**Background**
Coast guards, forest services and pipeline operators patrol long lines from places without a runway. A small drone maker wants to sell them a fixed-wing drone that takes off and lands vertically, carries a camera and a second payload, and stays out for a working shift. Two people bring it in a van. The maker plans 60 a year.

**Goals**
- Five hours in the air at about 100 km/h, plus three minutes of hover per flight.
- 5 kg of payload: a stabilised camera of about 0.5 kg, and a 4.5 kg unit with four M4 holes on 120 × 150 mm.
- The camera looks all round, and from straight down to 20° above the horizon.
- Two people rig it with hand tools in 20 minutes.

**Constraints**
- Take-off mass 25 kg. Empty mass 17 kg, with the camera but without the second payload and consumables.
- At most 3.5 m span, 2.4 m length with everything turning, and 1 m height. Taken apart, no piece is longer than 1.8 m.
- Any electric lift drive runs at 44.4 V nominal, to suit the crews' chargers.
- Flight loads of 3.8 g; a landing at 1 m/s on one side first.
- Parked in full sun, the skins get 35 K warmer than the workshop.
- The ground crew can make all propulsion safe from outside, and the pilot can stop it in the air.
- Parts and work cost at most €20,000 an aircraft, and tooling €30,000 for the series.
- The maker has machining, sheet-metal, printing, bonding and wiring shops. Suppliers nearby offer composite lay-up, mouldings, castings, extrusions, forming, springs, rubber and circuit boards.

# The design

**What five hours ask of 25 kg**

At a lift-to-drag ratio of 10, 25 kg has 24.5 N of drag. At 27.8 m/s that is 0.68 kW, or 3.4 kWh in five hours. Batteries at 200 Wh/kg would weigh 17 kg before any losses, as much as the empty aircraft. So cruise burns petrol: 4.7 litres weigh 3.5 kg, which is what the mass limit leaves.

Hover is short and needs far more power, which suits batteries. Tilting rotors would save a propeller, but they would cruise on electricity from a generator of well over 0.7 kW, and every unit would need a tilt bearing and drive. I keep the jobs apart: four fixed lift rotors, and a pusher on a 40 cc flat twin of 2.8 kW. Its 500 W generator feeds only the electronics, the servos and the charger.

**Placing the rotors and the weight**

Two booms 1,060 mm apart carry the rotors and an inverted V-tail, which leaves the pod's tail free for the pusher. The lift propellers are 610 mm across. Where a rear one passes the 508 mm pusher they stay about 30 mm apart; propellers of 660 mm would leave about 8 mm.

Each lift motor gives 110 N. I size for up to 28.5 kg, or 280 N, so 440 N is 1.57 times the weight. Hover needs an estimated 2.2 N m from each motor, which is rated at 2.4. That is under a tenth to spare, on an estimate.

The rotors' centre lies 652 mm behind the nose, at 32% of the root chord. The tank's middle is 40 mm behind it, so burning all the fuel moves the balance by less than 10 mm. The batteries lie in the nose. The payload has to sit 228 mm ahead of the centre, so flying without it moves the balance about 45 to 50 mm aft. The autopilot must trim that, but pitch stability there isn't shown: the neutral point has to be worked out, and ballast carried in the payload's place if it lies too near.

The wing has 0.81 m² and a span of 3.16 m. At 27.5 kg and 100 km/h its lift coefficient is 270 N / (473 Pa × 0.81 m²) = 0.70.

**Shells that 60 aircraft can pay for**

Laminated carbon shells would be lighter. But there are eleven shells, which need at least eight moulds and hand lay-up on every aircraft. I judged that too dear for the cost aim, but haven't costed it. I form them from sheet: polycarbonate of 1 mm for the pod, ASA of 0.9 mm for the wing and 0.7 mm for the tail. Forming needs draft and open shapes, so pod, wing and tail split into halves, with tape inside the butt seams.

The stiffness comes from cheap flat pieces: laser-cut plywood frames in the pod, and ASA ribs with rigid foam webs in the wing. Odd shapes such as wing roots, pylons and tail feet are printed in nylon powder, since moulds for so many different pieces would exhaust the tooling budget. The price of all this is mass.

**A wing that grows in the sun**

ASA grows 3.3 mm a metre in 35 K; the carbon spars hardly grow. Bonded together all along, they would fight each other. So each wing shell is fast to its tubes at the boom only, and its other ribs slide. From boom to root it grows 0.41 m × 3.3 = 1.4 mm, into a gap of 1.8 mm.

Inboard of the booms the webs stand at most 32 mm apart, so that the thin upper skin doesn't buckle. I estimate buckling at 8.4 MPa against 7.5 at 3.8 g. That is a narrow margin, and ASA warm from the sun is softer. The warm figure has to be worked out, and the webs set closer if it falls below 7.5. An aircraft must bear 1.5 times its flight loads without breaking, so spars and joiner must carry 5.7 g with this skin buckled; that sum is still to be done.

**Booms held by two bolts**

Each boom is a bought oval carbon tube, 62 × 44 × 0.8 mm. With both rotors at full thrust, about 56 N m passes the 20 mm lead hole between its wing bolts. There the tube has about 45,000 mm⁴ left, which gives about 40 MPa, and about 120 at the hole's edge, still low for carbon.

With the rear rotor at full thrust and the front one idle, the front bolt is pulled with 110 × 496/140 = 390 N. An M6 rivet nut under that load could crush so thin a wall. The front bolt therefore pulls on a crowned steel nut bonded under the tube's ceiling, and the rear bolt passes up through a crowned guide. Both only squeeze the wall. Bare aluminium corrodes against carbon, so the aluminium that bears on the boom is anodised or painted, and the nuts are stainless.

**Landing on one skid**

I estimate 650 N on each leg of the skid that touches first. The rear leg is the worse: 334 N across it, 304 mm below its socket, is 102 N m. A 16 × 2 mm tube of 7075 aluminium has a section modulus of 275 mm³, so it sees about 370 MPa against a yield of 503. Milled brackets, bolted through the frames and an aluminium plate on each face, spread the moment over the plywood. The skids are clamped to the legs and have no holes.

**Control surfaces**

Ailerons and ruddervators are sawn from hollow ASA profiles and turn on dry carbon tubes, which draw out for service. Full dynamic pressure over a whole ruddervator, 473 Pa × 0.58 × 0.085 m at half chord, gives 1.0 N m. That overstates flight loads. The servos give 0.7 N m continuously and 2 at peak, through equal arms and horns.

**The camera's heat**

The camera and its controller make 6 W inside a closed ball 72 mm across. A nylon ball would keep that in, so the ball is cast in aluminium with a 2 mm wall, and the camera is bonded to it. A slip ring lets it pan without end.

**Current, petrol and ways to stop**

Two 6-cell packs in series give 44.4 V. The four controllers are limited to 60 A each, 240 A in all, under a 300 A fuse. The packs bear 250 A, so there is little to spare. Each wing takes 120 A through plugs for 150 A. The leads run inside wing and booms.

Petrol attacks polycarbonate. Filler and vent therefore sit in a nylon belly door and face the ground, and every fuel hose joint inside the pod lies over that door and its drain.

A recess in the right flank holds an arming key for the rotors, a switch for ignition and starter, and a master key for the rest. But the front lift propeller's tips pass within 0.3 m of a hand there. So a switch near the left wing's tip first holds all drives off. It lies 880 mm outboard of the rotors' axes and 584 mm behind or ahead of them, which leaves 1,056 − 305 = 751 mm to the nearest lift propeller. While it is set, the avionics board passes no signals to the rotors, no run pulses and no start signal. Its two contacts have separate wires and hold the drives off only when both are open, so that one broken wire can't stop them in the air. The autopilot must arm nothing until it has seen both open and close; that check isn't in the model yet. In the air, the ignition sparks only while the autopilot sends run pulses.

**Building and rigging**

The pod is built from its floor outward: boards, frames, longerons and centre section first, then the shells round them. Tank, camera, legs and the complete engine on its firewall follow. The tank comes out downward on its door, and four screws release the firewall.

In the field each wing slides onto a carbon joiner and snaps into a latch, and its plug mates blind. Two M6 bolts fix each boom and one M4 screw each side of the tail. Propellers come next, then the keys, while the wing-tip switch holds all drives off. That switch is freed last.

**Verdict on each target**

- Empty mass 17 kg: missed. I estimate 19.5 kg with cables, the price of formed shells and the parts that stiffen them. 2.5 kg must come off, which also brings take-off to 25 kg with all its petrol. The shells weigh only about 2.3 kg in all, so besides laminated carbon ones, which must leave the satellite receiver and the radio's antenna a clear view, lighter frames, ribs and printed parts have to be weighed and costed.
- Take-off mass 25 kg: missed at full load, with 27.5 kg. Held to 25 kg, a full payload leaves 1 kg of petrol.
- Five hours at 100 km/h: missed with a full payload at 25 kg, since 1 kg of petrol is too little. At 27.5 kg it is to be tested; 3.5 kg of petrol allows 0.7 kg an hour, which must cover 0.75 kW against drag, the propeller's losses and the generator. The engine's consumption at that load has to be measured first.
- Three minutes of hover: met by calculation for the packs. 80% of 10 Ah at an estimated 106 A lasts 4.5 minutes. The motors' heating is to be tested; if they get too hot, larger ones are needed.
- Payload and its holes: the holes are met, with four M4 nuts on 120 × 150 mm. The floor's strength under 4.5 kg at 3.8 g, or 168 N, has to be worked out.
- Camera: the gimbal has endless pan and tilt from −90° to +30°, but the view is missed aft, where the belly hides what lies more than about 4° above the horizon. Legs, skids, booms, wings and propellers also cross part of the view. No cheap change cures this: will the buyer accept turning the aircraft to look there?
- Size: met, at 3.16 m span, 0.86 m height and 2.10 m length with the rotors turning.
- Longest piece 1.8 m: met; a boom without propellers is 1.56 m.
- 44.4 V: met.
- 3.8 g: to be tested, and 5.7 g without breaking, first at the upper wing skin and at the joiner, which carries most of the bending across the wing root.
- Landing at 1 m/s: the legs hold by calculation; the whole gear is to be tested.
- 35 K of sun: met at the wing root, with 1.4 mm of growth in 1.8 mm. The pod's shell is bonded to plywood along its length, and is to be tested.
- Stopping on the ground and in the air: provided, with the wing-tip switch 0.75 m from the nearest lift propeller; the autopilot's check of that switch is still to be added, and the whole is to be tested.
- Rigging in 20 minutes: to be tested.
- Cost: not costed, so €20,000 an aircraft and €30,000 of tooling both stay open until parts, work and moulds are priced. Formed shells, laser-cut frames, printed nylon and bought tubes serve it; carbon shells and their moulds would add to it.

To the buyer: the lighter structure isn't in the model that follows, nor are its spars proven for 5.7 g. Both hold up its release, and so does your answer on the camera's view aft.

design.py (build123d, millimetres) builds the pieces and their assembly, and ends with product, the parts list, where each made piece names the folder of its shop programs. Its other words: bodies: what moves as one, the first standing still; joins: how the copies of a body hold; joints: a tree, each at 0 in the pose drawn; stops: copies that meet at the end of a range; loops: pins that close a linkage; springs: their two ends; cables: drawn only; order: each copy with the way it comes from, and how far; show: about six seconds of the product at work; yearly: how many are made in a year; spec: the ratings, loads, sizes and flows of such a product; drives: what moves each axis; tools: tool points with their payload; balances: it walks, flies, swims or balances. Part 1 of 6:

FILE: design.py
"""Twin-boom lift-plus-cruise VTOL drone. x along the span to the left wing, y aft from the nose, z up from the floor."""
import math
from bisect import bisect
from functools import cache

from build123d import *


GLUE = 0.15  # bond line
SEAM = GLUE / 2  # what each formed shell is trimmed back for it
TAPE_W, TAPE_T = 25, 0.25  # tape laps the shells' butt seams from inside
PITCH = {2: 0.4, 3: 0.5, 4: 0.7, 5: 0.8, 6: 1, 8: 1.25}  # ISO coarse threads
CLEAR = {2: 2.4, 3: 3.4, 4: 4.5, 5: 5.5, 6: 6.6}  # ISO 273 clearance holes
CLINCH_D, BLIND_NUT_HOLE = {3: 4.2, 4: 7.1}, 5.6  # shanks of self-clinching nuts and standoffs; hole for an M4 bond-in nut
RIVET_NUT = (5, 0.5, 7)  # countersunk rivet nut M3: hole, depth of its countersink, length as set

# ---- Pod: station, belly, crown, half width
POD_ROWS = [(0, 327, 339, 6), (3, 318, 353, 17), (10, 309, 371, 28), (20, 300, 391, 39), (40, 288, 422, 54), (80, 273, 468, 73), (140, 260, 514, 93),
            (220, 253, 547, 107), (320, 251, 563, 114), (440, 251, 562, 115), (560, 251, 547, 114), (700, 252, 522, 104), (820, 254, 497, 87), (940, 258, 472, 64)]
POD_LENGTH = POD_ROWS[-1][0]
POD_WALL = 1
POD_WAIST = 0.42  # height of the widest line, as a share of the depth
BELLY_FULLNESS, CROWN_FULLNESS = 3.0, 2.4  # 2 is an ellipse
POD_DRAFT = 3
HATCH_Z, HATCH_END, HATCH_GAP = 500, 542, 0.4
DOOR_Z, DOOR_Y, DOOR_R, DOOR_WALL, DOOR_SCREW_Z = 266, (329, 538), 10, 1.2, 260  # the payload door in the belly
TANK_DOOR_Z, TANK_DOOR_Y, TANK_SCREW_Z, DRAIN_Y = 282, (552, 832), 266, 590  # the tank comes out downward on its door

# ---- Wing, measured from the root's leading edge: span station, leading edge, chord
WING_Y, WING_Z = 556, 474
ROOT_X, KINK_X, TIP_X = 120, 560, 1520
ROOT_CHORD, TIP_CHORD, TIP_SWEEP = 300, 180, 34
WING_THICKNESS, WING_CAMBER = 0.12, 0.04  # NACA 4412
TIP_ROWS = [(0, 0, 0), (15, 2, 3), (30, 8, 8), (43, 19, 17), (53, 36, 31), (60, 62, 54)]  # past the skins, cut back in front, cut back behind
SKIN, TAIL_SKIN = 0.9, 0.7
TIP_WALL = 1
TRAILING_EDGE = 2  # its thickness

# ---- Booms
BOOM_X, BOOM_Z = 530, 409
BOOM_W, BOOM_H, BOOM_WALL = 44, 62, 0.8
BOOM_TOP, BOOM_BOTTOM = BOOM_Z + BOOM_H / 2, BOOM_Z - BOOM_H / 2
CAP_Y, TUBE_START, TUBE_END, CONE_END, FOOT_END = 2, 16, 1330, 1566, 1862
TAPER_ROWS = [(TUBE_END, BOOM_W, BOOM_BOTTOM, BOOM_TOP), (CONE_END, 38, 381, 429), (FOOT_END - 8, 26, 384, 416)]  # station, width, bottom, top
PYLON_START, PYLON_END, PYLON_W = 560, 836, 30

# ---- Rotors
ROTOR_Y = (68, 1236)
SEAT_TOP, MOTOR_D, MOTOR_H = 446, 70, 40
LIFT_PROP_D, PUSHER_D = 610, 508
PUSHER_Y, THRUST_Z, PUSHER_ANGLE = 1082, 370, 19
ROTORS = [("front left", 1, 0, -1, -5), ("front right", -1, 0, 1, 8), ("rear left", 1, 1, 1, 24), ("rear right", -1, 1, -1, 69)]  # side, station, sense, parked angle
BLADE_SECTION = [(0.45, 0), (0.45, 0.9), (-0.2, 0.45), (-0.55, 0)]  # control points, in chords and thicknesses
LIFT_BLADE = [(8, 18, 7, 0), (45, 34, 6, 17), (90, 58, 5, 19), (145, 55, 4, 14), (205, 41, 3, 10), (260, 27, 2.2, 8), (LIFT_PROP_D / 2, 9, 1.4, 6)]  # radius, chord, thickness, pitch
PUSHER_BLADE = [(10, 24, 13, 0), (45, 27, 11, 26), (90, 32, 7, 27), (140, 32, 5, 20), (200, 25, 3.5, 14), (PUSHER_D / 2, 8, 1.6, 11)]

# ---- Tail: stations run down each panel from the point where their planes meet
TAIL_Y, TAIL_PEAK, TAIL_SLOPE = 1572, 859, 40
TAIL_CHORD, TAIL_THICKNESS = 250, 0.10
APEX_R, PANEL_START, PANEL_LENGTH, STUB_LENGTH = 45, 86, 582, 28
RUDDER_CHORD, RUDDER_NOSE, RUDDER_DROOP = 85, 9, 25

# ---- Landing gear
SKID_X, SKID_D, SKID_WALL = 232, 20, 0.8
SLEEVE_D, SLEEVE_BORE, SLEEVE_LENGTH, SLEEVE_PITCH, SLEEVES = 30, 19.4, 112, 200, 5
SKID_Z, SKID_Y, SKID_LENGTH = SLEEVE_D / 2, 584, SLEEVE_LENGTH + (SLEEVES - 1) * SLEEVE_PITCH
LEG_D, LEG_WALL, LEG_SPACING, LEG_SPLAY, LEG_LEAN = 16, 2, 654, 30, 8
LEG_START, TEE_D, TEE_DEPTH, TEE_L, TEE_Y = 14, 20, 26, 28, 2  # the leg stands in the tee's socket
TEE_W, TEE_EAR, TEE_GAP, TEE_SCREW, CAP_EAR, CAP_WALL, CAP_SPOT_D = 32, 6, 0.8, (13, 10), 4.5, 2, 6.2  # its clamp on the skid

# ---- Camera
BALL_Y, BALL_Z, BALL_R, PAN_ANGLE = 178, 202, 36, 65

# ---- Inside the pod
PLY, FIREWALL_T, SHIELD_T, DECK_T = 4, 6, 0.5, 1.2
NOSE_FRAME_Y, LEG_FRAME_Y, MAIN_FRAME_Y, REAR_FRAME_Y, FIREWALL_Y = 102, 322, 545, 840, POD_LENGTH - FIREWALL_T / 2
END_FRAME_Y, FIREWALL_BOLTS = POD_LENGTH - FIREWALL_T - PLY / 2, [(side * x, z) for x, z in ((46, 412), (40, 285)) for side in (1, -1)]
FRAME_INSET, FIREWALL_INSET = POD_WALL + 0.2, POD_WALL + 0.8
LONGERON_Z, LONGERON_W = 400, 10
COAMING_TOP, COAMING_RIM, HATCH_OPENING = HATCH_Z - 1, 14, (186, 476)
HATCH_SCREWS, HATCH_HOLE_D, HOOK_Y, HOOK_TRAVEL = [(46, 520), (-46, 520)], 8.5, 168, 10
HOOK_RAMP, SEAL_W, SEAL_Y = 15, 3, (143, 483)
RECEIVER_Y, RECEIVER_D, RECEIVER_LEAD_Y = 512, 44, 504
FLOOR_Z, FLOOR_HALF, FLOOR_FLANGE, FLOOR_BEND_R = 330, 73, 11, 1.5
PAYLOAD_Y, PAYLOAD_HOLES, PAYLOAD_NUT_H = 424, (60, 75), 6  # the nuts stand clear of every screw under the floor
SILL_W, SILL_L, SILL_Y, SILL_SCREW = 130, 20, (LEG_FRAME_Y + PLY / 2, MAIN_FRAME_Y - PLY / 2), (40, 13)
FUSE_X, FUSE_Z, FUSE_SIZE, FUSE_BOLT = 89, 438, (20, 46, 20), 29  # the starter's MIDI holder
LIFT_FUSE_X, LIFT_FUSE_Z, LIFT_FUSE_SIZE, LIFT_FUSE_BOLT, LIFT_FUSE_STUDS = -86, 440, (24, 76, 28), 44, 50.8  # MEGA holder with M8 studs
FLOOR_TOP = FLOOR_Z + DECK_T
POST_H, POSTS = 70, [(side * 62, y) for side in (1, -1) for y in (512, 372)]
TRAY_Z = FLOOR_TOP + POST_H
TRAY_TOP = TRAY_Z + DECK_T
KEEL_X, KEEL_BOLT_X, KEEL_BOLT_Z = 35, 45, 453
TANK_W, TANK_H, TANK_Y, TANK_Z, TANK_R = 136, 156, (572, 812), 276, 20  # 4.7 litres
LUG_X, LUG_W, LUG_L, LUG_TENON, LUG_SCREW, LUG_Y = 42, 28, 21, 24, 13, (MAIN_FRAME_Y + PLY / 2, REAR_FRAME_Y - PLY / 2)
FILLER_X, FILLER_Y, FILLER_Z, FILLER_PAD, FILLER_HOLE = -72, (652, 676), 276, 2.5, 8.3  # filler and vent face the ground from the nylon tank door, so that no drip reaches the shell
ELBOW_X, ELBOW_Z, COCK_Y, COCK_D, COCK_L, COCK_PORT = -36, TANK_Z + TANK_H + 8, 784, 14, 17, 10
HOSE_HOLES, HOSE_HOLE_D = [(0, TANK_Z - COCK_PORT), (-9, 304)], 10  # in the rear frame and in the firewall
DRAIN_D, REAR_DRAIN_Y = 4, REAR_FRAME_Y + 5
PACK_W, PACK_L, PACK_H, PACK_Y, PAD_T, PACK_SLIDE = 64, 170, 58, 192, 4, 84
PACK_Z = FLOOR_TOP + PAD_T
STRAP_W, STRAP_T, PACK_STRAP_Y, TANK_STRAP_Y = 20, 1, (178, 240), (622, 762)
BIG_PLUG, SMALL_PLUG, PLUG_BACK, PLUG_GRIP = (42, 18), (20, 10), 18, 17  # two-pole plugs with 13 and 3.5 mm contacts
PACK_PLUG_X, PACK_PLUG_Z, BACKUP_PLUG_Z = 93, 352, 386  # in the leg frame, clear of the packs' way out
BOARD_W, BOARD_L, BOARD_T, BOARD_Y, BOARD_HOLES, STANDOFF_H = 104, 76, 1.6, 406, (47, 33), 8
TERMINAL_W, TERMINAL_PITCH, TERMINAL_INSET = 13, 20, 9  # the power board's screw terminals, and how far they lie from its edges
PMU_Y, PMU_HOLES, UNIT_Y, UNIT_X, UNIT_HOLE = 492, (50, 24), 490, 41, 36
PANEL_Y, PANEL_Z, PANEL_X, PANEL_SIZE, PANEL_R = 475, 367, -94, (110, 54), 6  # the switch recess in the right side: 18 for the fingers above and below the key
AIR_DATA_Z, AIR_DATA_SIZE, AIR_NIPPLE_PITCH, AIR_HOSE_D = 466, (40, 16, 14), 13, 5  # high on the nose frame, so that its hoses drain through their ports
STATIC_Y, STATIC_Z = 60, 350  # the flanks slope 25 degrees here, where the air has its own pressure again
# A landing at 1 m/s on one skid gives 650 N a leg, 120 N m at the leg's bracket and 150 N m on its frame
SOCKET_D, SHANK_D, SOCKET_COLLAR, SOCKET_DEPTH, SOCKET_BOLT = 22, 20, (38, 55), 50, 9  # the collars of the front and the rear legs
SOCKET_HOLE_D = SOCKET_D + 2  # the shell stays clear of the socket as the gear springs; silicone closes the gap
BRACKET_L, BRACKET_W, BRACKET_H, BRACKET_WALL, BRACKET_FLANGE, BRACKET_R, BRACKET_BOLT = 40, 40, 15.5, 2.5, 9, 5, (15.5, 14)
SADDLE_T, SADDLE_Z = 0.8, ((271, 328), (281, 372))  # plates on both faces of the leg frame and of the rear frame

# ---- Inside the wing
# Skins, ribs and rear spar are of one plastic, and grow by 3.3 mm a metre in 35 K of sun; the carbon tubes don't. So the shell is fast to the tubes at the boom rib alone:
# every other rib of it slides on them, and the skins slide over the root rib, with a gap to grow into
RIB_T, ROOT_RIB_T, RIB_X, ROOT_GAP, SKIN_GAP = 1.5, 6, (320, 690, 872, 1020, 1290, 1440), 0.3, 1.8
END_RIB_X, END_RIB_T = 139.5, 6  # hands the skins' torque to the two tubes
INNER_RIB_X = [RIB_X[0] + 100 * k for k in (-1, 0, 1)]  # close ribs keep the skins from buckling as the rotors twist the wing
RIB_BOND, RIB_NOSE = 0.1, 13  # the ribs begin behind the leading edge's tape
RIB_INSET, TAIL_INSET = SKIN + RIB_BOND, TAIL_SKIN + RIB_BOND
SPAR_Y, SPAR_Z, SPAR_D, JOINER_D, SPAR_END, JOINER_REACH = 90, 10.5, 28, 25, 800, 420
OUTER_SPAR_Z, OUTER_SPAR_D, OUTER_SPAR_END, REDUCER_L = 8.1, 20, 1300, 100
PIN_Y, PIN_Z, PIN_D, PIN_TUBE_D, PIN_REACH = 206, 9.5, 12, 14, 260
SPAR_BORE, PIN_BORE, PIN_FLOAT = JOINER_D + 0.1, PIN_D + 0.2, 0.5  # the pin's sleeve floats in slots, and is bonded to root rib and boom rib with the wing plugged onto its own centre section
BOOM_RIB_W, BOOM_BOLT_Y, BOLT_SEAT_Z, BOOM_BOLT_L = 30, (44, 184), 2, 50  # the front bolt's head lies so deep that one length serves both
# Webs of rigid foam, halved into the ribs, hold both skins: an upper panel 29 wide buckles at 8.4 MPa, and 3.8 g asks 7.5
STRINGER_T, STRINGER_Y, HALVING = 3, [42 + 32 * k for k in range(5)] + [196, 228, 258], 0.75
STRINGERS = {**{f"Inner web {letter}": (y, END_RIB_X + END_RIB_T / 2 + RIB_BOND, BOOM_X - BOOM_RIB_W / 2 - RIB_BOND) for letter, y in zip("ABCDEFGH", STRINGER_Y)},
             **{f"Outer web {letter}": (y, BOOM_X + BOOM_RIB_W / 2 + RIB_BOND, end) for letter, y, end in zip("ABCDEFGH", STRINGER_Y, (1250, 1500, 1050, 1050, 1050, 960, 678, 678))},
             "Tip web": (118, 1185, 1500)}  # station, from, to
FEED_Y, LOOM_Y, SERVO_WIRE_Y, FEED_Z = {"black": 127, "red": 153}, 145.5, 121, 4  # the leads' ways between the webs
COMPASS_Y, COMPASS_Z, COMPASS_LEAD_Y = 96, 7, 104.5
PLUG_Y, PLUG_Z, PLUG_L, PLUG_W, PLUG_DEPTH = 138, 11.5, 46, 14, 14
LATCH_X, LATCH_Y, LATCH_Z, LATCH_T, LATCH_TRAVEL, LATCH_FLOOR, LATCH_SPRING_Y, LATCH_SPRING_L = 109, 44, 8, 2, 2, -3.5, 57, 11.5
LATCH_PIN_D, LATCH_GROOVE_D, LATCH_HOLE = 8, 5.5, (8.6, 9.5)  # pressed home, the plate's hole clears the pin by 0.75 above and below
ANTENNA_X, ANTENNA_Y, ANTENNA_D, SKIN_HOLE_D = 490, 118, 6, (12, 15.5)
TIP_SWITCH_X, TIP_SWITCH_Y, TIP_SWITCH_D, TIP_SWITCH_DEPTH = 1410, 96, 10, 10  # holds all drives off, 750 from the nearest lift propeller; in the left wing, away from the compass
AILERON_X, AILERON_LENGTH, AILERON_CHORD, AILERON_NOSE, AILERON_Z, AILERON_THROW = 1160, 560, 52, 7.4, 5.7, 20
HINGE_D, HINGE_GAP, HINGE_DEPTH, PROFILE_WALL, SHROUD = 8, 1, 12, 1, 5.5
HINGE_BORE, HINGE_PLAY = HINGE_D + 0.25, 2.5  # each hinge tube is a dry pin that can be drawn out: a screw passes through its outer end, and the inner one has play for the heat
TIP_SPIGOT_L, TIP_SCREW_X, TIP_SCREW_Y, TIP_PIN_X = 14, TIP_X - 8, (80, 140), TIP_X + 8  # the tip is screwed on, over the end of the aileron's hinge tube
HINGE_SCREW_SEAT = 7  # the screw's head in the tail foot lies so far above the hinge
HANGER_X, HANGER_T, HANGER_SLOT = 24, 3, 4  # the middle hinge of each surface, beside its middle rib
TAIL_SPAR_Y, TAIL_SPAR_D, TAIL_SPAR_DEPTH, TAIL_RIB_X, RUDDER_THROW = 60, 14, 24, 95, 25

# ---- Servo linkages: x along the hinge from the pushrod's plane
SERVO_REACH, CRANK, BALL_W, ARM_T, HORN_T, LEAD_Y = 48, 22, 6, 3, 5, -16
SERVO_X, SERVO_Y, SERVO_T, SERVO_LUGS, LUG_T = (-41, -9), (-26, 10), 15, [(-25, -30.5), (-25, 14.5)], 2.5
BAY_X, BAY_Y, BAY_DROP, COVER_T, COVER_SCREWS = (-52, 9), (-38, 22), 10.2, 1, [(x, y) for x in (-48, 5) for y in (-32, 16)]

# ---- Inside the booms
CEILING, CEILING_R = BOOM_H / 2 - BOOM_WALL, BOOM_W / 2 - BOOM_WALL
BOOM_NUT_D, BOOM_NUT_H, BOOM_NUT_FLANGE, BOOM_NUT_BARREL = 14, 9, 3, 9
GUIDE_D, GUIDE_BORE, GUIDE_L, GUIDE_FLOOR, PYLON_SPACER_D, PYLON_WALL = 14, 11, 61.1, 8, 16, 1.3
SEAT_W, SEAT_L, SEAT_WAIST, SEAT_BOTTOM, SEAT_SCREW, SEAT_LEAD_D, SEAT_BORE_D = 32, 102, 24, 434.5, 43, 12, 7.5
MOTOR_PCD, MOTOR_SCREW_GRIP, PROP_PCD, PROP_HUB_H, PROP_PLATE_T = 30, 2.8, 20, 9, 2
ESC_Y, ESC_SIZE, ESC_LEAD_ROOM = (270, 1130), (30, 80, 16), 22  # each is plugged outside, and goes in through a window in the boom's right flank with room for its leads at both ends
ESC_WINDOW = (ESC_SIZE[1] + 2 * ESC_LEAD_ROOM, 17, 3)
ESC_SCREW, ESC_COVER = ESC_WINDOW[0] / 2 + 6, (ESC_WINDOW[0] + 24, 21, 1.2)
SPIGOT_L, PRINT_WALL, CAP_SPIGOT_L, CAP_SCREW_Y, PLUG_LEAD_D = 30, 1.8, 18, TUBE_START + 11, 20

# ---- Engine
MOUNT_HOLES, ISOLATOR_D, ISOLATOR_H, BACK_PLATE_T = (30, 35), 20, 15, 5
BACK_PLATE_Y = POD_LENGTH + SHIELD_T + ISOLATOR_H
CYLINDER_Y, MUFFLER_X, FLANGE_Z, THROTTLE_Z, THROTTLE_LINK_X, THROTTLE_SERVO_Y, THROTTLE_THROW = 1016, 62, -30, -48, 26, 912, 37.5
PUSHER_PCD, PUSHER_HUB_H, PUSHER_PLATE_T = 29, 16, 4
IGNITION_Z, IGNITION_SCREW, BRACKET_SCREWS = 432, 22, [(-9, 329), (11, 329)]

# ---- Inside the gimbal, measured from the ball's centre
BALL_FLAT, BALL_FACE, LID_X, YOKE_R, ARM_X, RECESS_X = 26, 31, 22, 39, (27, 34), 29.5
NECK_D, PAN_MOTOR_Z, PAN_MOTOR_H, PAN_SCREW, GIMBAL_PLATE_T, DAMPER_H, DAMPER_PITCH = 20, 84, 22, 14, 2, 20, 26
TILT_MOTOR_X, TILT_SCREW, LID_SCREW, IDLER_D = 17, 8, 21, 16
IDLER_SEAT = IDLER_D + 0.03
IDLER_BORE = 8  # F688
JOURNAL_D = IDLER_BORE - 0.03  # the pivot slides in by hand, so that no press force passes through the balls
TILT_RANGE, STOP_R, STOP_MARGIN = [-90, 30], 12, 2  # a peg in the yoke meets the ends of a groove just past the range
LENSES = [(0, -5, 16), (7, 9.5, 7), (-7, 9.5, 7)]  # x, z, aperture of day camera, rangefinder and thermal camera
CAMERA_Y, LENS_Y = (-17, 11), 2.5 - BALL_FACE
WINDOW_T, WINDOW_PLAY, WINDOW_STEP = 1, 0.2, 1.5
BALL_WALL, CORE_FILLET, CORE_DRAFT, LID_LUG, LID_THREAD, LID_HOLE = 2, 3, 2, 8, 5, 6.5
TILT_BOSS_D, TILT_BOSS_X, TILT_POCKET_D, TILT_FLOOR, TILT_HEAD_D = 32, 8, 28, 2, 4.5
CAMERA_SEAT_X, CAMERA_SEAT_W = 12.1, 26.2  # a channel across the tilt motor's boss, in which the camera is bonded with heat-conducting epoxy

X, Y, Z = Vector(1, 0, 0), Vector(0, 1, 0), Vector(0, 0, 1)
ADD, CUT, KEEP = Mode.ADD, Mode.SUBTRACT, Mode.INTERSECT


def sin(degrees):
    return math.sin(math.radians(degrees))


def cos(degrees):
    return math.cos(math.radians(degrees))


def tan(degrees):
    return math.tan(math.radians(degrees))


# ======================================================================== Features, added to the part being built
def block(xs, ys, zs, mode=ADD, r=0, along=Axis.Z):
    """A box between these limits, with its edges along one axis rounded to r."""
    (x0, x1), (y0, y1), (z0, z1) = sorted(xs), sorted(ys), sorted(zs)
    box = Solid.make_box(x1 - x0, y1 - y0, z1 - z0, Plane((x0, y0, z0)))
    add(box.fillet(r, box.edges().filter_by(along)) if r else box, mode=mode)


def boss(starts, way, d, length, mode=ADD):
    """A cylinder from one point, or from each of a list of points."""
    add([Solid.make_cylinder(d / 2, length, Plane(Vector(p), z_dir=Vector(way))) for p in (starts if isinstance(starts, list) else [starts])], mode=mode)


def bore(starts, way, d, length, lead_in=0):
    boss(starts, way, d, length, CUT)
    if lead_in:
        add([Solid.make_cone(d / 2 + lead_in, d / 2, lead_in, Plane(Vector(p), z_dir=Vector(way))) for p in (starts if isinstance(starts, list) else [starts])], mode=CUT)


def turned(profile, mode=ADD, at=Location()):
    """A profile of (radius, z) points, revolved about z."""
    add(at * Solid.revolve(Face(Wire.make_polygon([(r, 0, z) for r, z in profile])), 360, Axis.Z), mode=mode)


def mirrored(part):
    with BuildPart() as other:
        add(part.mirror(Plane.YZ))
    return other.part


def corners(a, b):
    return [(u * a, v * b) for u in (1, -1) for v in (1, -1)]


def circle_of(count, d, start=0):
    return [(d / 2 * cos(start + 360 * k / count), d / 2 * sin(start + 360 * k / count)) for k in range(count)]


def frame(origin, z_dir, x_dir=None):
    return Plane(Vector(origin), x_dir=x_dir, z_dir=Vector(z_dir)).location


def point(place, *xyz):
    return (place * Pos(*xyz)).position


def heading(place, way):
    return point(place, way) - place.position


def opposite(place, flip="x"):
    """The same place on the other side of the aircraft, for a piece that is symmetric across its own axis flip."""
    x, z, origin = (Vector(-v.X, v.Y, v.Z) for v in (heading(place, X), heading(place, Z), place.position))
    return frame(origin, -z if flip == "z" else z, -x if flip == "x" else x)


def both(places, flip="x"):
    places = places if isinstance(places, list) else [places]
    return places + [opposite(p, flip) for p in places]


# ======================================================================== Outer shapes
@cache
def pod_slopes():
    rates = [[(v - u) / (b[0] ** 0.5 - a[0] ** 0.5) for u, v in zip(a[1:], b[1:])] for a, b in zip(POD_ROWS, POD_ROWS[1:])]
    return [rates[0], *([2 * p * q / (p + q) if p * q > 0 else 0 for p, q in zip(a, b)] for a, b in zip(rates, rates[1:])), rates[-1]]


def pod_lines(y, inset=0):
    """Belly, crown and half width at y, on fair curves through the rows, or so far inside them."""
    if inset:
        near = [(pod_lines(max(y + inset * sin(a), 0)), inset * cos(a)) for a in range(-90, 91, 6)]
        return max(r[0] + d for r, d in near), min(r[1] - d for r, d in near), min(r[2] - d for r, d in near)
    k = min(bisect([r[0] for r in POD_ROWS], y), len(POD_ROWS) - 1)
    a, b = POD_ROWS[k - 1], POD_ROWS[k]
    h = b[0] ** 0.5 - a[0] ** 0.5
    t = (y ** 0.5 - a[0] ** 0.5) / h
    return tuple((1 + 2 * t) * (1 - t) ** 2 * u + t * (1 - t) ** 2 * h * p + t * t * (3 - 2 * t) * v + t * t * (t - 1) * h * q
                 for u, v, p, q in zip(a[1:], b[1:], *pod_slopes()[k - 1:k + 1]))


def pod_outline(y, inset=0, count=20):
    """Points (x, z) round the left half of the section at y, from the belly's seam to the crown's."""
    belly, crown, half = pod_lines(y, inset)
    outer = pod_lines(y)
    waist = outer[0] + POD_WAIST * (outer[1] - outer[0])
    lean = tan(POD_DRAFT) * (1 + 2 * math.exp(-y / 40))
    points = []
    for k in range(count + 1):
        a = 180 * k / count - 90
        high = (crown if a > 0 else belly) - waist
        n = 2 + ((CROWN_FULLNESS if a > 0 else BELLY_FULLNESS) - 2) * (1 - math.exp(-y / 50))
        r = (abs(cos(a)) ** n + abs(sin(a)) ** n) ** (-1 / n)
        x = half * r * cos(a) if 0 < k < count else 0
        points.append((x, waist + r * abs(sin(a)) * (high - math.copysign(x * lean, high))))
    return points


def pod_section(y, inset=0):
    """The left half of the section. An inner one reaches past the seam."""
    points = [Vector(x, y, z) for x, z in pod_outline(y, inset)]
    ends = [points[-1], *([points[-1] + (-3, 0, 0.2), points[0] + (-3, 0, -0.2)] if inset else []), points[0]]
    return Wire([Edge.make_spline(points, parameters=list(range(len(points)))), *(Edge.make_line(a, b) for a, b in zip(ends, ends[1:]))])


@cache
def pod_body(inset=0):
    """The left half of the pod as a solid, or the room so far inside it."""
    start, end = inset * 1.05, POD_LENGTH + 4 * bool(inset)
    return Solid.make_loft([pod_section(start + (end - start) * (0.03 * t + 2.2 * t ** 2 - 1.23 * t ** 3), inset) for t in (k / 36 for k in range(37))])


def foil_height(u, chord, side, thickness, camber):
    """The upper (side 1) or lower (-1) surface of a four-digit NACA section, u behind its leading edge."""
    t = min(max(u / chord, 0), 1)
    half = 5 * thickness * (0.2969 * t ** 0.5 - 0.126 * t - 0.3516 * t ** 2 + 0.2843 * t ** 3 - 0.1036 * t ** 4)
    middle = camber * ((0.8 * t - t * t) / 0.16 if t < 0.4 else (0.2 + 0.8 * t - t * t) / 0.36)
    return chord * (middle + side * half) + side * t * TRAILING_EDGE / 2


def foil_points(chord, side, inset=0, end=None, thickness=WING_THICKNESS, camber=WING_CAMBER, count=18):
    """One surface from the leading edge to end, or so far inside it."""
    end, points = end or chord, [(inset, 0)]
    for k in range(1, count + 1):
        u = inset + (end - inset) * (0.75 * (k / count) ** 2 + 0.25 * (k / count) ** 3)
        near = [side * foil_height(u + inset * sin(a), chord, side, thickness, camber) - inset * cos(a) for a in (range(-90, 91, 5) if inset else [0])]
        points.append((u, side * min(near)))
    return points


def foil_edge(x, lead, points, side):
    way = Vector(0, *points[-1]) - Vector(0, *points[-2])
    return Edge.make_spline([Vector(x, lead + u, v) for u, v in points], [Vector(0, 0, side * abs(points[1][1])), way * 1.06], parameters=list(range(len(points))), scale=False)


def foil_face(x, lead, chord, inset=0, end=None, thickness=WING_THICKNESS, camber=WING_CAMBER):
    """The whole section across x, cut off square at end."""
    upper, lower = (foil_edge(x, lead, foil_points(chord, s, inset, end, thickness, camber), s) for s in (1, -1))
    return Face(Wire([upper, Edge.make_line(upper @ 1, lower @ 1), lower]))


def wing_station(x):
    """Leading edge and chord at x."""
    t = max(x - KINK_X, 0) / (TIP_X - KINK_X)
    return TIP_SWEEP * t, ROOT_CHORD + (TIP_CHORD - ROOT_CHORD) * t


def wing_surface(x, y, side):
    lead, chord = wing_station(x)
    return foil_height(y - lead, chord, side, WING_THICKNESS, WING_CAMBER)


def rib_face(x, lead, chord, end, wall=0):
    """What lies a bond line inside both skins, or a wall further in."""
    return foil_face(x, lead, chord, RIB_INSET + wall, end)


def wing_room(x0, x1, share=0.94):
    """The room inside the wing between two stations on one side of the kink, back to a share of the chord."""
    return Solid.make_loft([rib_face(x, *wing_station(x), share * wing_station(x)[1]).outer_wire() for x in (x0, x1)], True)


def tip_section(out, front, back, inset=0, share=1):
    lead, chord = wing_station(TIP_X)
    chord -= front + back
    return (Pos(0, 0, front / 12) * foil_face(TIP_X + out, lead + front, chord, inset, share * chord, WING_THICKNESS * (1 - 0.5 * (max(out, 0) / TIP_ROWS[-1][0]) ** 4))).outer_wire()


def tail_face(x, inset=0, end=None):
    return foil_face(x, 0, TAIL_CHORD, inset, end, TAIL_THICKNESS, 0)


def boom_face(y, width, bottom, top, inset=0):
    with BuildSketch(Plane((0, y, (bottom + top) / 2 - BOOM_Z), x_dir=X, z_dir=-Y)) as section:
        SlotOverall(top - bottom - 2 * inset, width - 2 * inset, rotation=90)
    return section.sketch.face()


def blade_body(rows, sense):
    """One propeller blade along x through rows of radius, chord, thickness, pitch angle."""
    def section(r, chord, thick, pitch):
        at = Pos(r, 0, 0) * Rot(sense * pitch, 0, 0)
        return Wire([Edge.make_bezier(*(point(at, 0, sense * chord * u, side * thick * v) for u, v in BLADE_SECTION)) for side in (1, -1)])
    return Solid.make_loft([section(*row) for row in rows])


# ======================================================================== Datums
WING = Pos(0, WING_Y, WING_Z)
BOOMS = [Pos(side * BOOM_X, 0, BOOM_Z) for side in (1, -1)]
TRAILING_SWEEP = math.degrees(math.atan((ROOT_CHORD - TIP_SWEEP - TIP_CHORD) / (TIP_X - KINK_X)))
AILERON_HINGE = Pos(AILERON_X, sum(wing_station(AILERON_X)) - AILERON_CHORD / cos(TRAILING_SWEEP), AILERON_Z) * Rot(0, 0, -TRAILING_SWEEP)  # in the wing
AILERON_SET = math.degrees(math.atan(AILERON_Z / AILERON_CHORD))
AILERON_SERVO = AILERON_HINGE * Pos(0, -SERVO_REACH, 1) * Rot(2.3, 0, 0)
RUDDER_HINGE = Pos(0, TAIL_CHORD - RUDDER_CHORD, 0)  # in a tail panel
RUDDER_SERVO = RUDDER_HINGE * Pos(0, -SERVO_REACH, -2.2) * Rot(3, 0, 0)
RUDDER_LENGTH = PANEL_LENGTH - 2 * HINGE_GAP
PANEL_MIDDLE = PANEL_START + PANEL_LENGTH / 2
PANELS = [Pos(0, TAIL_Y, TAIL_PEAK) * Rot(0, side * TAIL_SLOPE, 0) * Pos(side * PANEL_MIDDLE, 0, 0) for side in (1, -1)]
ROTOR_PLACES = [Pos(side * BOOM_X, ROTOR_Y[station], SEAT_TOP) for _, side, station, _, _ in ROTORS]
SKIDS = [Pos(side * SKID_X, SKID_Y, SKID_Z) for side in (1, -1)]
# Where a leg meets its skid: z up the plane of the legs, y toward the skid's middle
FEET = [skid * Rot(0, -side * LEG_SPLAY, 0) * Pos(0, end * LEG_SPACING / 2, 0) * Rot(0, 0, 180 * (end > 0)) for end in (-1, 1) for side, skid in zip((1, -1), SKIDS)]
LEGS = [foot * Rot(-LEG_LEAN, 0, 0) for foot in FEET]
GEAR_FRAMES = [(LEG_FRAME_Y, -1), (REAR_FRAME_Y, 1)]  # station, and the side that the legs are on
BRACKET_AT = [(LEG_SPACING / 2 - abs(y - SKID_Y) - PLY / 2 - SADDLE_T - BRACKET_H) / sin(LEG_LEAN) for y, _ in GEAR_FRAMES]  # along the front and the rear legs
SOCKET_START = [at - BRACKET_L / 2 - collar for at, collar in zip(BRACKET_AT, SOCKET_COLLAR)]
BRACKETS = [leg * Pos(0, 0, BRACKET_AT[k // 2]) for k, leg in enumerate(LEGS)]
BRACKET_BASE = frame((0, BRACKET_H / cos(LEG_LEAN), 0), (0, cos(LEG_LEAN), sin(LEG_LEAN)), X)  # in a bracket: the face that lies on the saddle
BRACKET_HOLES = [BRACKET_BASE * Pos(u, v, 0) for u, v in corners(*BRACKET_BOLT)]
SADDLE_BOLTS = [[((p := (bracket * hole).position).X, p.Z) for bracket in BRACKETS[2 * end:2 * end + 2] for hole in BRACKET_HOLES] for end in (0, 1)]
GIMBAL = Pos(0, BALL_Y, BALL_Z)
BALL = GIMBAL * Rot(0, 0, PAN_ANGLE)
ENGINE = Pos(0, 0, THRUST_Z)
PUSHER = ENGINE * Pos(0, PUSHER_Y, 0) * Rot(0, PUSHER_ANGLE - 90, 0) * Rot(-90, 0, 0)
THROTTLE = ENGINE * Pos(THROTTLE_LINK_X, CYLINDER_Y, THROTTLE_Z)
THROTTLE_SERVO = ENGINE * Pos(THROTTLE_LINK_X, THROTTLE_SERVO_Y, THROTTLE_Z)


def across(y):
    """The place of a frame: its sketch's x and y are the aircraft's x and z."""
    return Pos(0, y, 0) * Rot(90, 0, 0)


def chordwise(x):
    """The place of a rib: its sketch's x runs aft and its y up."""
    return frame((x, 0, 0), X, Y)


# ======================================================================== Pod
def pod_half_width(y, z, inset):
    points = pod_outline(y, inset, 200)
    return next((x0 + (x1 - x0) * (z - z0) / (z1 - z0) for (x0, z0), (x1, z1) in zip(points, points[1:]) if z0 <= z < z1), 0)


def frame_face(y, thickness=PLY, inset=FRAME_INSET):
    """The outline of a frame, inside the narrower of its two faces."""
    fore, aft = (pod_outline(y + side * thickness / 2, inset) for side in (-1, 1))
    points = [(min(a[0], b[0]), (max if k < 10 else min)(a[1], b[1])) for k, (a, b) in enumerate(zip(fore, aft))]
    return Face(Wire([Edge.make_spline([Vector(side * x, z) for x, z in points], parameters=list(range(len(points)))) for side in (1, -1)]))


def deck_face(z, start, end, rim=0, inset=FRAME_INSET):
    """The plan of the pod's inside at height z between two stations, less a rim."""
    stations = [start + (end - start) * (k / 14) ** 1.6 for k in range(15)]
    left, right = (Edge.make_spline([Vector(side * (pod_half_width(y, z, inset) - rim), y) for y in stations]) for side in (1, -1))
    return Face(Wire([left, Edge.make_line(left @ 1, right @ 1), right, Edge.make_line(right @ 0, left @ 0)]))


def window(xs, ys, r=0, mode=CUT):
    """A rectangle between these limits, in the sketch being drawn."""
    with Locations((sum(xs) / 2, sum(ys) / 2)):
        size = abs(xs[1] - xs[0]), abs(ys[1] - ys[0])
        RectangleRounded(*size, r, mode=mode) if r else Rectangle(*size, mode=mode)


def holes(places, d):
    with Locations(*places):
        Circle(d / 2, mode=CUT)


def longeron_notches(y):
    inner = min(pod_half_width(y + d, LONGERON_Z + PLY / 2, FRAME_INSET) for d in (-PLY / 2, PLY / 2)) - LONGERON_W - 0.3
    for side in (1, -1):
        window((side * inner, side * 130), (LONGERON_Z - PLY / 2 - 0.1, LONGERON_Z + PLY / 2 + 0.1))


def plate(sketch, thickness):
    with BuildPart() as flat:
        extrude(sketch.sketch, thickness / 2, dir=Z, both=True)
    return flat.part


def wing_opening():
    """A face a little larger than the centre section where it passes the shell; the tail is as wide as the cutter."""
    upper, lower = ([(u, v + side * max(0, 2.3 - (foil_height(u, ROOT_CHORD, 1, WING_THICKNESS, WING_CAMBER) - foil_height(u, ROOT_CHORD, -1, WING_THICKNESS, WING_CAMBER)) / 2) * (u > 100))
                     for u, v in foil_points(ROOT_CHORD, side, count=30)] for side in (1, -1))
    edges = [foil_edge(0, 0, upper, 1), foil_edge(0, 0, lower, -1)]
    end = Edge.make_three_point_arc(edges[0] @ 1, Vector(0, ROOT_CHORD + 2.2, 0), edges[1] @ 1)
    return WING * Pos(0, -0.5, -0.15) * Face(Wire([edges[0], end, edges[1]])).transform_geometry(Matrix([[1, 0, 0, 0], [0, 1.003, 0, 0], [0, 0, 1.025, 0], [0, 0, 0, 1]]))


@cache
def pod_shell():
    with BuildPart() as shell:
        add(pod_body())
        add(pod_body(POD_WALL), mode=CUT)
    return shell.part


NECK_HOLE_D, PITOT_D, PITOT_Z = 40, 6, 333  # the gimbal drops out through its hole
VENT_L, VENT_W, VENTS = 66, 6, [(y, 336 + 12 * k) for y in (268, 886) for k in range(5)]  # cooling air in and out
SOCKET_HOLES = [(point(leg, 0, 0, start - 5), heading(leg, Z)) for leg, start in zip(LEGS[::2], SOCKET_START)]


def flank(y, z):
    """The place on the left side of the pod at (y, z), with its z into the skin."""
    half = lambda y, z: pod_half_width(y, z, 0)
    return frame((half(y, z), y, z), (-4, half(y + 2, z) - half(y - 2, z), half(y, z + 2) - half(y, z - 2)))


STATIC_PORT = flank(STATIC_Y, STATIC_Z)


@cache
def make_pod_left():
    with BuildPart() as shell:
        add(pod_shell())
        block((-10, SEAM), (-10, POD_LENGTH + 10), (200, 600), CUT)
        block((-10, 130), (0, HATCH_END), (HATCH_Z, 600), CUT)
        for ys, top in ((DOOR_Y, DOOR_Z), (TANK_DOOR_Y, TANK_DOOR_Z)):
            block((-10, 130), ys, (200, top), CUT, DOOR_R, Axis.X)
        extrude(Pos(-5, 0, 0) * wing_opening(), 130, dir=X, mode=CUT)
        for start, way in SOCKET_HOLES:
            bore(start, way, SOCKET_HOLE_D, 65)
        bore((0, BALL_Y, 240), Z, NECK_HOLE_D, 30)
        bore((0, -2, PITOT_Z), Y, PITOT_D + 0.1, 8)
        bore(point(STATIC_PORT, 0, 0, -1), heading(STATIC_PORT, Z), PITOT_D + 0.1, 5)
        bore((0, REAR_DRAIN_Y, 240), Z, DRAIN_D, 30)
    return shell.part


def make_pod_right():
    with BuildPart() as shell:
        add(make_pod_left().mirror(Plane.YZ))
        block((-130, -90), (PANEL_Y - PANEL_SIZE[0] / 2, PANEL_Y + PANEL_SIZE[0] / 2), (PANEL_Z - PANEL_SIZE[1] / 2, PANEL_Z + PANEL_SIZE[1] / 2), CUT, PANEL_R, Axis.X)
        for y, z in VENTS:
            with BuildSketch(Plane.YZ):
                with Locations((y, z)):
                    SlotOverall(VENT_L, VENT_W)
            extrude(amount=-130, mode=CUT)
    return shell.part


POD_TAPES = {"Chin tape": (16, NOSE_FRAME_Y - 3, -1), "Brow tape": (16, NOSE_FRAME_Y - 3, 1), "Belly tape": (200, LEG_FRAME_Y - 3, -1), "Rear tape": (REAR_DRAIN_Y + 5, END_FRAME_Y - 3, -1),
             "Spine tape": (MAIN_FRAME_Y + 3, REAR_FRAME_Y, 1)}  # from, to, crown or belly


def make_pod_tape(start, end, side):
    with BuildPart() as tape:
        block((0, TAPE_W / 2), (start, end), (PITOT_Z, PITOT_Z + side * 300))
        add(pod_body(POD_WALL + GLUE), mode=KEEP)
        add(pod_body(POD_WALL + GLUE + TAPE_T), mode=CUT)
        mirror(about=Plane.YZ)
    return tape.part


def make_hatch():
    with BuildPart() as hatch:
        add(pod_shell())
        block((-10, 130), (0, HATCH_END - HATCH_GAP), (HATCH_Z + HATCH_GAP, 600), KEEP)
        mirror(about=Plane.YZ)
        bore([(x, y, HATCH_Z + 10) for x, y in HATCH_SCREWS], Z, HATCH_HOLE_D, 50)
    return hatch.part


DOOR_SCREWS = [(side * SILL_SCREW[0], y + way * SILL_SCREW[1]) for y, way in zip(SILL_Y, (1, -1)) for side in (1, -1)]
TANK_SCREWS = [(side * LUG_X, y + way * LUG_SCREW) for y, way in zip(LUG_Y, (1, -1)) for side in (1, -1)]


def belly_door(ys, top, screws, seat, post_top):
    """A piece of the belly, with four posts for its screws."""
    with BuildPart() as door:
        add(pod_body())
        block((-10, 130), (ys[0] + HATCH_GAP, ys[1] - HATCH_GAP), (200, top - HATCH_GAP), KEEP, DOOR_R - HATCH_GAP, Axis.X)
        add(pod_body(DOOR_WALL), mode=CUT)
        for x, y in screws[::2]:
            add(Solid.make_cylinder(6.5, 30, Plane((x, y, post_top - 30))) & pod_body(DOOR_WALL / 2))
            bore((x, y, post_top), -Z, CLEAR[4], 30)
            bore((x, y, seat), -Z, HATCH_HOLE_D, 30)
        mirror(about=Plane.YZ)
    return door.part


def make_payload_door():
    return belly_door(DOOR_Y, DOOR_Z, DOOR_SCREWS, DOOR_SCREW_Z, DOOR_Z)


def make_tank_door():
    """Bonded under the tank's tray; four screws hold both up against the lugs. It carries filler and vent, and every hose joint inside the pod lies over it and its drain."""
    pads = [(FILLER_X, y, FILLER_Z) for y in FILLER_Y]
    with BuildPart() as door:
        add(belly_door(TANK_DOOR_Y, TANK_DOOR_Z, TANK_SCREWS, TANK_SCREW_Z, TANK_Z - PLY))
        for x, y, z in pads:
            add((Solid.make_cylinder(9.5, 30, Plane((-x, y, z + FILLER_PAD - 30))) & pod_body(DOOR_WALL / 2)).mirror(Plane.YZ))
        bore(pads, -Z, 15, 30)
        bore(pads, Z, FILLER_HOLE, FILLER_PAD)
        bore((0, DRAIN_Y, TANK_SCREW_Z), -Z, DRAIN_D, 30)
        bore((0, COCK_Y, TANK_SCREW_Z), -Z, COCK_D + 1, 30)
    return door.part


def make_tank_lug():
    """Its tenon goes through a frame."""
    with BuildSketch() as outline:
        window((-LUG_W / 2, LUG_W / 2), (0, LUG_L), 0, ADD)
        window((-LUG_TENON / 2, LUG_TENON / 2), (-PLY, 0), 0, ADD)
        holes([(0, LUG_SCREW)], BLIND_NUT_HOLE)
    return plate(outline, PLY)


def lug_mortises():
    for x in (LUG_X, -LUG_X):
        window((x - LUG_TENON / 2 - 0.05, x + LUG_TENON / 2 + 0.05), (TANK_Z - 0.05, TANK_Z + PLY + 0.05))


def make_door_sill():
    with BuildSketch() as outline:
        window((-SILL_W / 2, SILL_W / 2), (0, SILL_L), 0, ADD)
        holes([(side * SILL_SCREW[0], SILL_SCREW[1]) for side in (1, -1)], BLIND_NUT_HOLE)
    return plate(outline, PLY)


def make_nose_frame():
    with BuildSketch() as outline:
        add(frame_face(NOSE_FRAME_Y))
        longeron_notches(NOSE_FRAME_Y)
        window((-41, 41), (FLOOR_Z, FLOOR_Z + 12))
        for half, zs in ((48, (284, 318)), (62, (350, 396)), (46, (404, 452))):
            window((-half, half), zs, 14)
    return plate(outline, PLY)


SADDLE_WINDOWS = [((-28, 28), (284, 316), 12), ((-32, 32), (290, 308), 8)]
FUSE_BOLTS = [(x, z + side * reach) for x, z, reach in ((FUSE_X, FUSE_Z, FUSE_BOLT), (LIFT_FUSE_X, LIFT_FUSE_Z, LIFT_FUSE_BOLT)) for side in (1, -1)]
PACK_SOCKETS = [(PACK_PLUG_X, PACK_PLUG_Z, BIG_PLUG), (-PACK_PLUG_X, PACK_PLUG_Z, BIG_PLUG), (PACK_PLUG_X, BACKUP_PLUG_Z, SMALL_PLUG[::-1])]  # x, z, height and width

def make_leg_frame():
    with BuildSketch() as outline:
        add(frame_face(LEG_FRAME_Y))
        longeron_notches(LEG_FRAME_Y)
        window((-130, 130), (COAMING_TOP - PLY, 600))
        window((-78, 78), (FLOOR_Z, 520), 6)
        holes(SADDLE_BOLTS[0], CLEAR[5])
        holes(FUSE_BOLTS, CLEAR[4])
        window(*SADDLE_WINDOWS[0])
        for x, z, (high, wide) in PACK_SOCKETS:
            window((x - wide / 2 - 0.2, x + wide / 2 + 0.2), (z - high / 2 - 0.2, z + high / 2 + 0.2))
    return plate(outline, PLY)


DUCT_X, DUCT_Z = {"red": 80, "black": 87}, 445  # the lift leads pass beside the avionics tray


def make_main_frame():
    with BuildSketch() as outline:
        add(frame_face(MAIN_FRAME_Y))
        longeron_notches(MAIN_FRAME_Y)
        window((-78, 78), (FLOOR_Z, 424), 6)
        window((-70, 70), (292, 320), 12)
        lug_mortises()
        for side in (1, -1):
            window((side * (DUCT_X["red"] - 5), side * (DUCT_X["black"] + 5)), (DUCT_Z - 5, DUCT_Z + 5), 4)
        window((-29, 29), (436, 468), 8)
        window((-52, 52), (504, 530), 12)
        holes([(side * KEEL_BOLT_X, KEEL_BOLT_Z) for side in (1, -1)], CLEAR[4])
    return plate(outline, PLY)


SMALL_GROMMETS = [(8, IGNITION_Z), (-8, IGNITION_Z)]
MOUNTS = [(x, THRUST_Z + z) for x, z in corners(*MOUNT_HOLES)]


def make_rear_frame():
    with BuildSketch() as outline:
        add(frame_face(REAR_FRAME_Y))
        longeron_notches(REAR_FRAME_Y)
        window((-130, 130), (WING_Z - 2, 600))
        window((-52, 52), (SADDLE_Z[1][1] + 4, 424), 16)
        window(*SADDLE_WINDOWS[1])
        window((-29, 29), (436, 460), 8)
        lug_mortises()
        holes([(side * KEEL_BOLT_X, KEEL_BOLT_Z) for side in (1, -1)], CLEAR[4])
        holes(SADDLE_BOLTS[1], CLEAR[5])
        holes(HOSE_HOLES[:1], HOSE_HOLE_D)
    return plate(outline, PLY)


def make_end_frame():
    """Takes the firewall's four screws, so that engine, ignition and throttle servo come off as one."""
    with BuildSketch() as outline:
        add(frame_face(END_FRAME_Y))
        window((-31, 31), (280, 447), 5)
        window((-39, 39), (294, 398), 8)
        holes(MOUNTS[::2], 17)
        holes(FIREWALL_BOLTS, BLIND_NUT_HOLE)
    return plate(outline, PLY)


def firewall_sketch():
    with BuildSketch() as outline:
        add(frame_face(FIREWALL_Y, FIREWALL_T, FIREWALL_INSET))
        holes(MOUNTS, CLEAR[5])
        holes(FIREWALL_BOLTS, CLEAR[4])
        holes(HOSE_HOLES[1:], HOSE_HOLE_D)
        holes([(side * IGNITION_SCREW, IGNITION_Z) for side in (1, -1)] + BRACKET_SCREWS, CLEAR[3])
        holes([(0, THRUST_Z)], 16)  # generator and pickup leads
        holes(SMALL_GROMMETS, 9)  # plug leads
        window((THROTTLE_LINK_X - 6, THROTTLE_LINK_X + 6), (THRUST_Z + THROTTLE_Z - CRANK - 7, THRUST_Z + THROTTLE_Z - CRANK + 11), 3)
    return outline


def make_firewall():
    return plate(firewall_sketch(), FIREWALL_T)


def make_heat_shield():
    return plate(firewall_sketch(), SHIELD_T)


def make_longeron():
    start, end = NOSE_FRAME_Y - PLY / 2, END_FRAME_Y - PLY / 2
    edge = [(pod_half_width(y, LONGERON_Z + PLY / 2, FRAME_INSET), y) for y in (start + (end - start) * (k / 20) ** 1.3 for k in range(21))]
    with BuildSketch() as outline:
        with BuildLine():
            outer, inner = Spline(edge), Spline([(x - LONGERON_W, y) for x, y in edge])
            Line(outer @ 0, inner @ 0)
            Line(outer @ 1, inner @ 1)
        make_face()
    return plate(outline, PLY)


def make_coaming():
    with BuildSketch() as outline:
        add(deck_face(COAMING_TOP, 132, MAIN_FRAME_Y - PLY / 2))
        add(deck_face(COAMING_TOP, *HATCH_OPENING, COAMING_RIM + 2), mode=CUT)
        window((-10.5, 10.5), (HOOK_Y - HOOK_TRAVEL - 7, HOOK_Y + 6.5))
        holes(HATCH_SCREWS, BLIND_NUT_HOLE)
        holes([(0, RECEIVER_LEAD_Y)], 7)  # the receiver is bonded over it
        holes(POSTS[::2], 9)  # for the driver
    return plate(outline, PLY)


HATCH_BOSS_H, HATCH_STOP_D, HATCH_FRAME_T = 24, 8, 3


def hatch_plan(start, end, rim=0):
    return deck_face(HATCH_Z + HATCH_GAP + HATCH_FRAME_T, start, end, rim)


def make_hatch_frame():
    with BuildSketch() as outline:
        add(hatch_plan(140, HATCH_END - 2))
        add(hatch_plan(*HATCH_OPENING, 11), mode=CUT)
        window((-34, 34), (RECEIVER_Y - RECEIVER_D / 2 - 2, HATCH_END))
        holes(HATCH_SCREWS, HATCH_STOP_D + 0.4)
    return plate(outline, HATCH_FRAME_T)


def make_hatch_seal():
    """A narrow strip of soft foam 2 thick, squeezed to 1.4 between coaming and hatch frame, all round the opening and the hook's slot."""
    with BuildSketch() as outline:
        add(hatch_plan(*SEAL_Y, 4))
        add(hatch_plan(SEAL_Y[0] + SEAL_W, SEAL_Y[1] - SEAL_W, 4 + SEAL_W), mode=CUT)
    return plate(outline, 2)


def make_hatch_hook():
    """Its ramp draws the hatch's nose down onto the seal."""
    tip, face, back, rise = 3 + HOOK_TRAVEL, -5.45, -8.5, 1.2
    with BuildPart() as hook:
        with BuildSketch(Plane.YZ):
            Polygon((-6, 0), (-6, back), (tip, back), (tip, face - rise), (tip - rise / tan(HOOK_RAMP), face), (6, face), (6, 0), align=None)
        extrude(amount=10, both=True)
    return hook.part


def make_hatch_boss():
    """Carries a hatch screw from the skin down to the coaming, where it stops the seal's squeeze."""
    x, y = HATCH_SCREWS[0]
    top = HATCH_Z + HATCH_GAP + HATCH_FRAME_T
    with BuildPart() as post:
        boss((x, y, top), Z, 15, 50)
        add(pod_body(POD_WALL + GLUE), mode=KEEP)
        boss((x, y, COAMING_TOP), Z, HATCH_STOP_D, top - COAMING_TOP)
        bore((x, y, COAMING_TOP), Z, CLEAR[4], 50)
        bore((x, y, top + HATCH_BOSS_H), Z, HATCH_HOLE_D, 50)
    return post.part


def make_hatch_boss_right():
    return mirrored(make_hatch_boss())


BOARD_POINTS = [(x, BOARD_Y + y) for x, y in corners(*BOARD_HOLES)]
PMU_POINTS = [(x, PMU_Y + y) for x, y in corners(*PMU_HOLES)]
UNIT_POINTS = [(x, UNIT_Y + y) for x, y in corners(UNIT_X, UNIT_HOLE)]
DAMPER_POINTS = [(x, BALL_Y + y) for x, y in corners(DAMPER_PITCH, DAMPER_PITCH)]
PAYLOAD_POINTS = [(x, PAYLOAD_Y + y) for x, y in corners(*PAYLOAD_HOLES)]
PAN_ACCESS = (BALL_Y - PAN_SCREW - 7, BALL_Y + PAN_SCREW + 7)  # a straight driver reaches the gimbal's two screws from the hatch
FLOOR_Y, FLOOR_FLAT = (NOSE_FRAME_Y + PLY / 2, MAIN_FRAME_Y + PLY / 2), FLOOR_HALF - DECK_T - FLOOR_BEND_R


def floor_sketch(half):
    with BuildSketch() as outline:
        window((-half, half), FLOOR_Y, 0, ADD)
        window((-40, 40), (NOSE_FRAME_Y - PLY / 2, NOSE_FRAME_Y + PLY), 0, ADD)
        holes(POSTS + DAMPER_POINTS, CLEAR[3])
        holes(BOARD_POINTS + PMU_POINTS, CLINCH_D[3])
        holes(PAYLOAD_POINTS, CLINCH_D[4])
        for ys, wide in (((116, 140), 52), ((166, 190), 52), (PAN_ACCESS, 14), ((216, 308), 52), ((336, 360), 48), ((382, 430), 52), ((452, 532), 38)):
            window((-wide, wide), ys, 10)
    return outline


def make_floor():
    """A channel: its flanges carry batteries and payload from frame to frame."""
    bend_z = DECK_T / 2 + FLOOR_BEND_R
    with BuildPart() as floor:
        with BuildSketch(Plane.XZ.offset(-FLOOR_Y[0])):
            with Locations((FLOOR_FLAT, bend_z)):
                Circle(FLOOR_BEND_R + DECK_T)
                Circle(FLOOR_BEND_R, mode=CUT)
            window((FLOOR_FLAT, FLOOR_HALF), (-DECK_T, bend_z), 0, KEEP)
            window((FLOOR_HALF - DECK_T, FLOOR_HALF), (bend_z, FLOOR_FLANGE - DECK_T / 2), 0, ADD)
        extrude(amount=FLOOR_Y[0] - FLOOR_Y[1])
        mirror(about=Plane.YZ)
        extrude(floor_sketch(FLOOR_FLAT).sketch, DECK_T / 2, dir=Z, both=True)
    return floor.part


def make_avionics_tray():
    with BuildSketch() as outline:
        window((-68, 68), (366, 538), 6, ADD)
        holes(POSTS, CLEAR[3])
        holes(BOARD_POINTS + UNIT_POINTS, CLINCH_D[3])
        window((-52, 52), (382, 430), 10)
        for side in (1, -1):
            window((side * (UNIT_X - 12), side * (UNIT_X + 12)), (UNIT_Y - 26, UNIT_Y + 26), 8)
    return plate(outline, DECK_T)


def make_tank_tray():
    with BuildSketch() as outline:
        window((-50, 50), (TANK_DOOR_Y[0] + 1, TANK_DOOR_Y[1] - 1), 0, ADD)
        holes(TANK_SCREWS, CLEAR[4])
        for ys in ((568, 608), (636, 748), (776, 816)):
            window((-22, 22), ys, 12)
    return plate(outline, PLY)


def make_battery_pad():
    with BuildSketch() as outline:
        RectangleRounded(2 * PACK_W, PACK_L, 5)
        window((-14, 14), [y - PACK_Y for y in PAN_ACCESS], 6)
    return plate(outline, PAD_T)


KEY_Y, MASTER_Y, SWITCH_Y, RECESS_T = PANEL_Y - 31, PANEL_Y + 7, PANEL_Y + 39, 2


def make_switch_recess():
    """Holds the arming key, the master key and the stop switch below the skin."""
    long, high = (size / 2 for size in PANEL_SIZE)
    with BuildPart() as recess:
        block((PANEL_X + RECESS_T, -125), (PANEL_Y - long - 3, PANEL_Y + long + 3), (PANEL_Z - high - 3, LONGERON_Z - PLY / 2))
        add(pod_body(POD_WALL + GLUE).mirror(Plane.YZ), mode=KEEP)
        block((PANEL_X, -125), (PANEL_Y - long, PANEL_Y + long), (PANEL_Z - high, PANEL_Z + high), CUT, PANEL_R, Axis.X)
        bore((PANEL_X + 5, SWITCH_Y, PANEL_Z), -X, 6.2, 10)
        for y, (wide, tall) in ((KEY_Y, BIG_PLUG), (MASTER_Y, SMALL_PLUG)):
            block((PANEL_X - 1, PANEL_X + 5), (y - wide / 2 - 0.2, y + wide / 2 + 0.2), (PANEL_Z - tall / 2 - 0.2, PANEL_Z + tall / 2 + 0.2), CUT)
    return recess.part


PITOT_PROFILE = [(1, -1), (3.9, -1), (4.5, -0.4), (4.5, -0.1), (PITOT_D / 2, -0.1), (PITOT_D / 2, 6), (2, 6), (2, 12.5), (1.6, 13), (1, 13)]


def make_pitot_port():
    """One in the nose, and one of the same shape on each flank for the static pressure."""
    with BuildPart() as port:
        turned(PITOT_PROFILE)
    return port.part


# ======================================================================== Landing gear
def saddle(end):
    """Bonded to each face of a gear frame, it takes the brackets' bolts and spreads their load over the plywood: end 0 in front, 1 behind."""
    with BuildSketch() as outline:
        add(frame_face(GEAR_FRAMES[end][0], PLY + 2 * SADDLE_T, FRAME_INSET + 1))
        window((-130, 130), SADDLE_Z[end], 0, KEEP)
        window(*SADDLE_WINDOWS[end])
        holes(SADDLE_BOLTS[end], 5.1)
    return plate(outline, SADDLE_T)


def make_front_saddle():
    return saddle(0)


def make_rear_saddle():
    return saddle(1)


BRACKET_BORE = SHANK_D + 0.1


def bracket_section():
    with BuildSketch() as section:
        Circle(BRACKET_BORE / 2 + BRACKET_WALL)
        window((-BRACKET_W / 2, BRACKET_W / 2), (BRACKET_FLANGE, BRACKET_H + 4), 0, ADD)
        fillet(section.vertices().filter_by(lambda v: abs(v.Y - BRACKET_FLANGE) < 0.01 and abs(v.X) < BRACKET_W / 2 - 1), BRACKET_R + 0.2)
    return section.sketch


def make_leg_bracket():
    """Holds a leg's socket along z. Its base leans as the leg does, is bonded to the saddle and is tapped for four bolts; the same piece serves all four legs."""
    with BuildPart() as bracket:
        extrude(bracket_section(), BRACKET_L / 2, both=True)
        split(bisect_by=Plane(BRACKET_BASE), keep=Keep.BOTTOM)
        bore((0, 0, -BRACKET_L / 2), Z, BRACKET_BORE, BRACKET_L, 0.8)
        bore([hole.position for hole in BRACKET_HOLES], heading(BRACKET_BASE, -Z), 5, 14)
    return bracket.part


SOCKET_BORE, SOCKET_CORE, LEG_BOLT_HOLE = LEG_D + 0.1, 14, 4.2
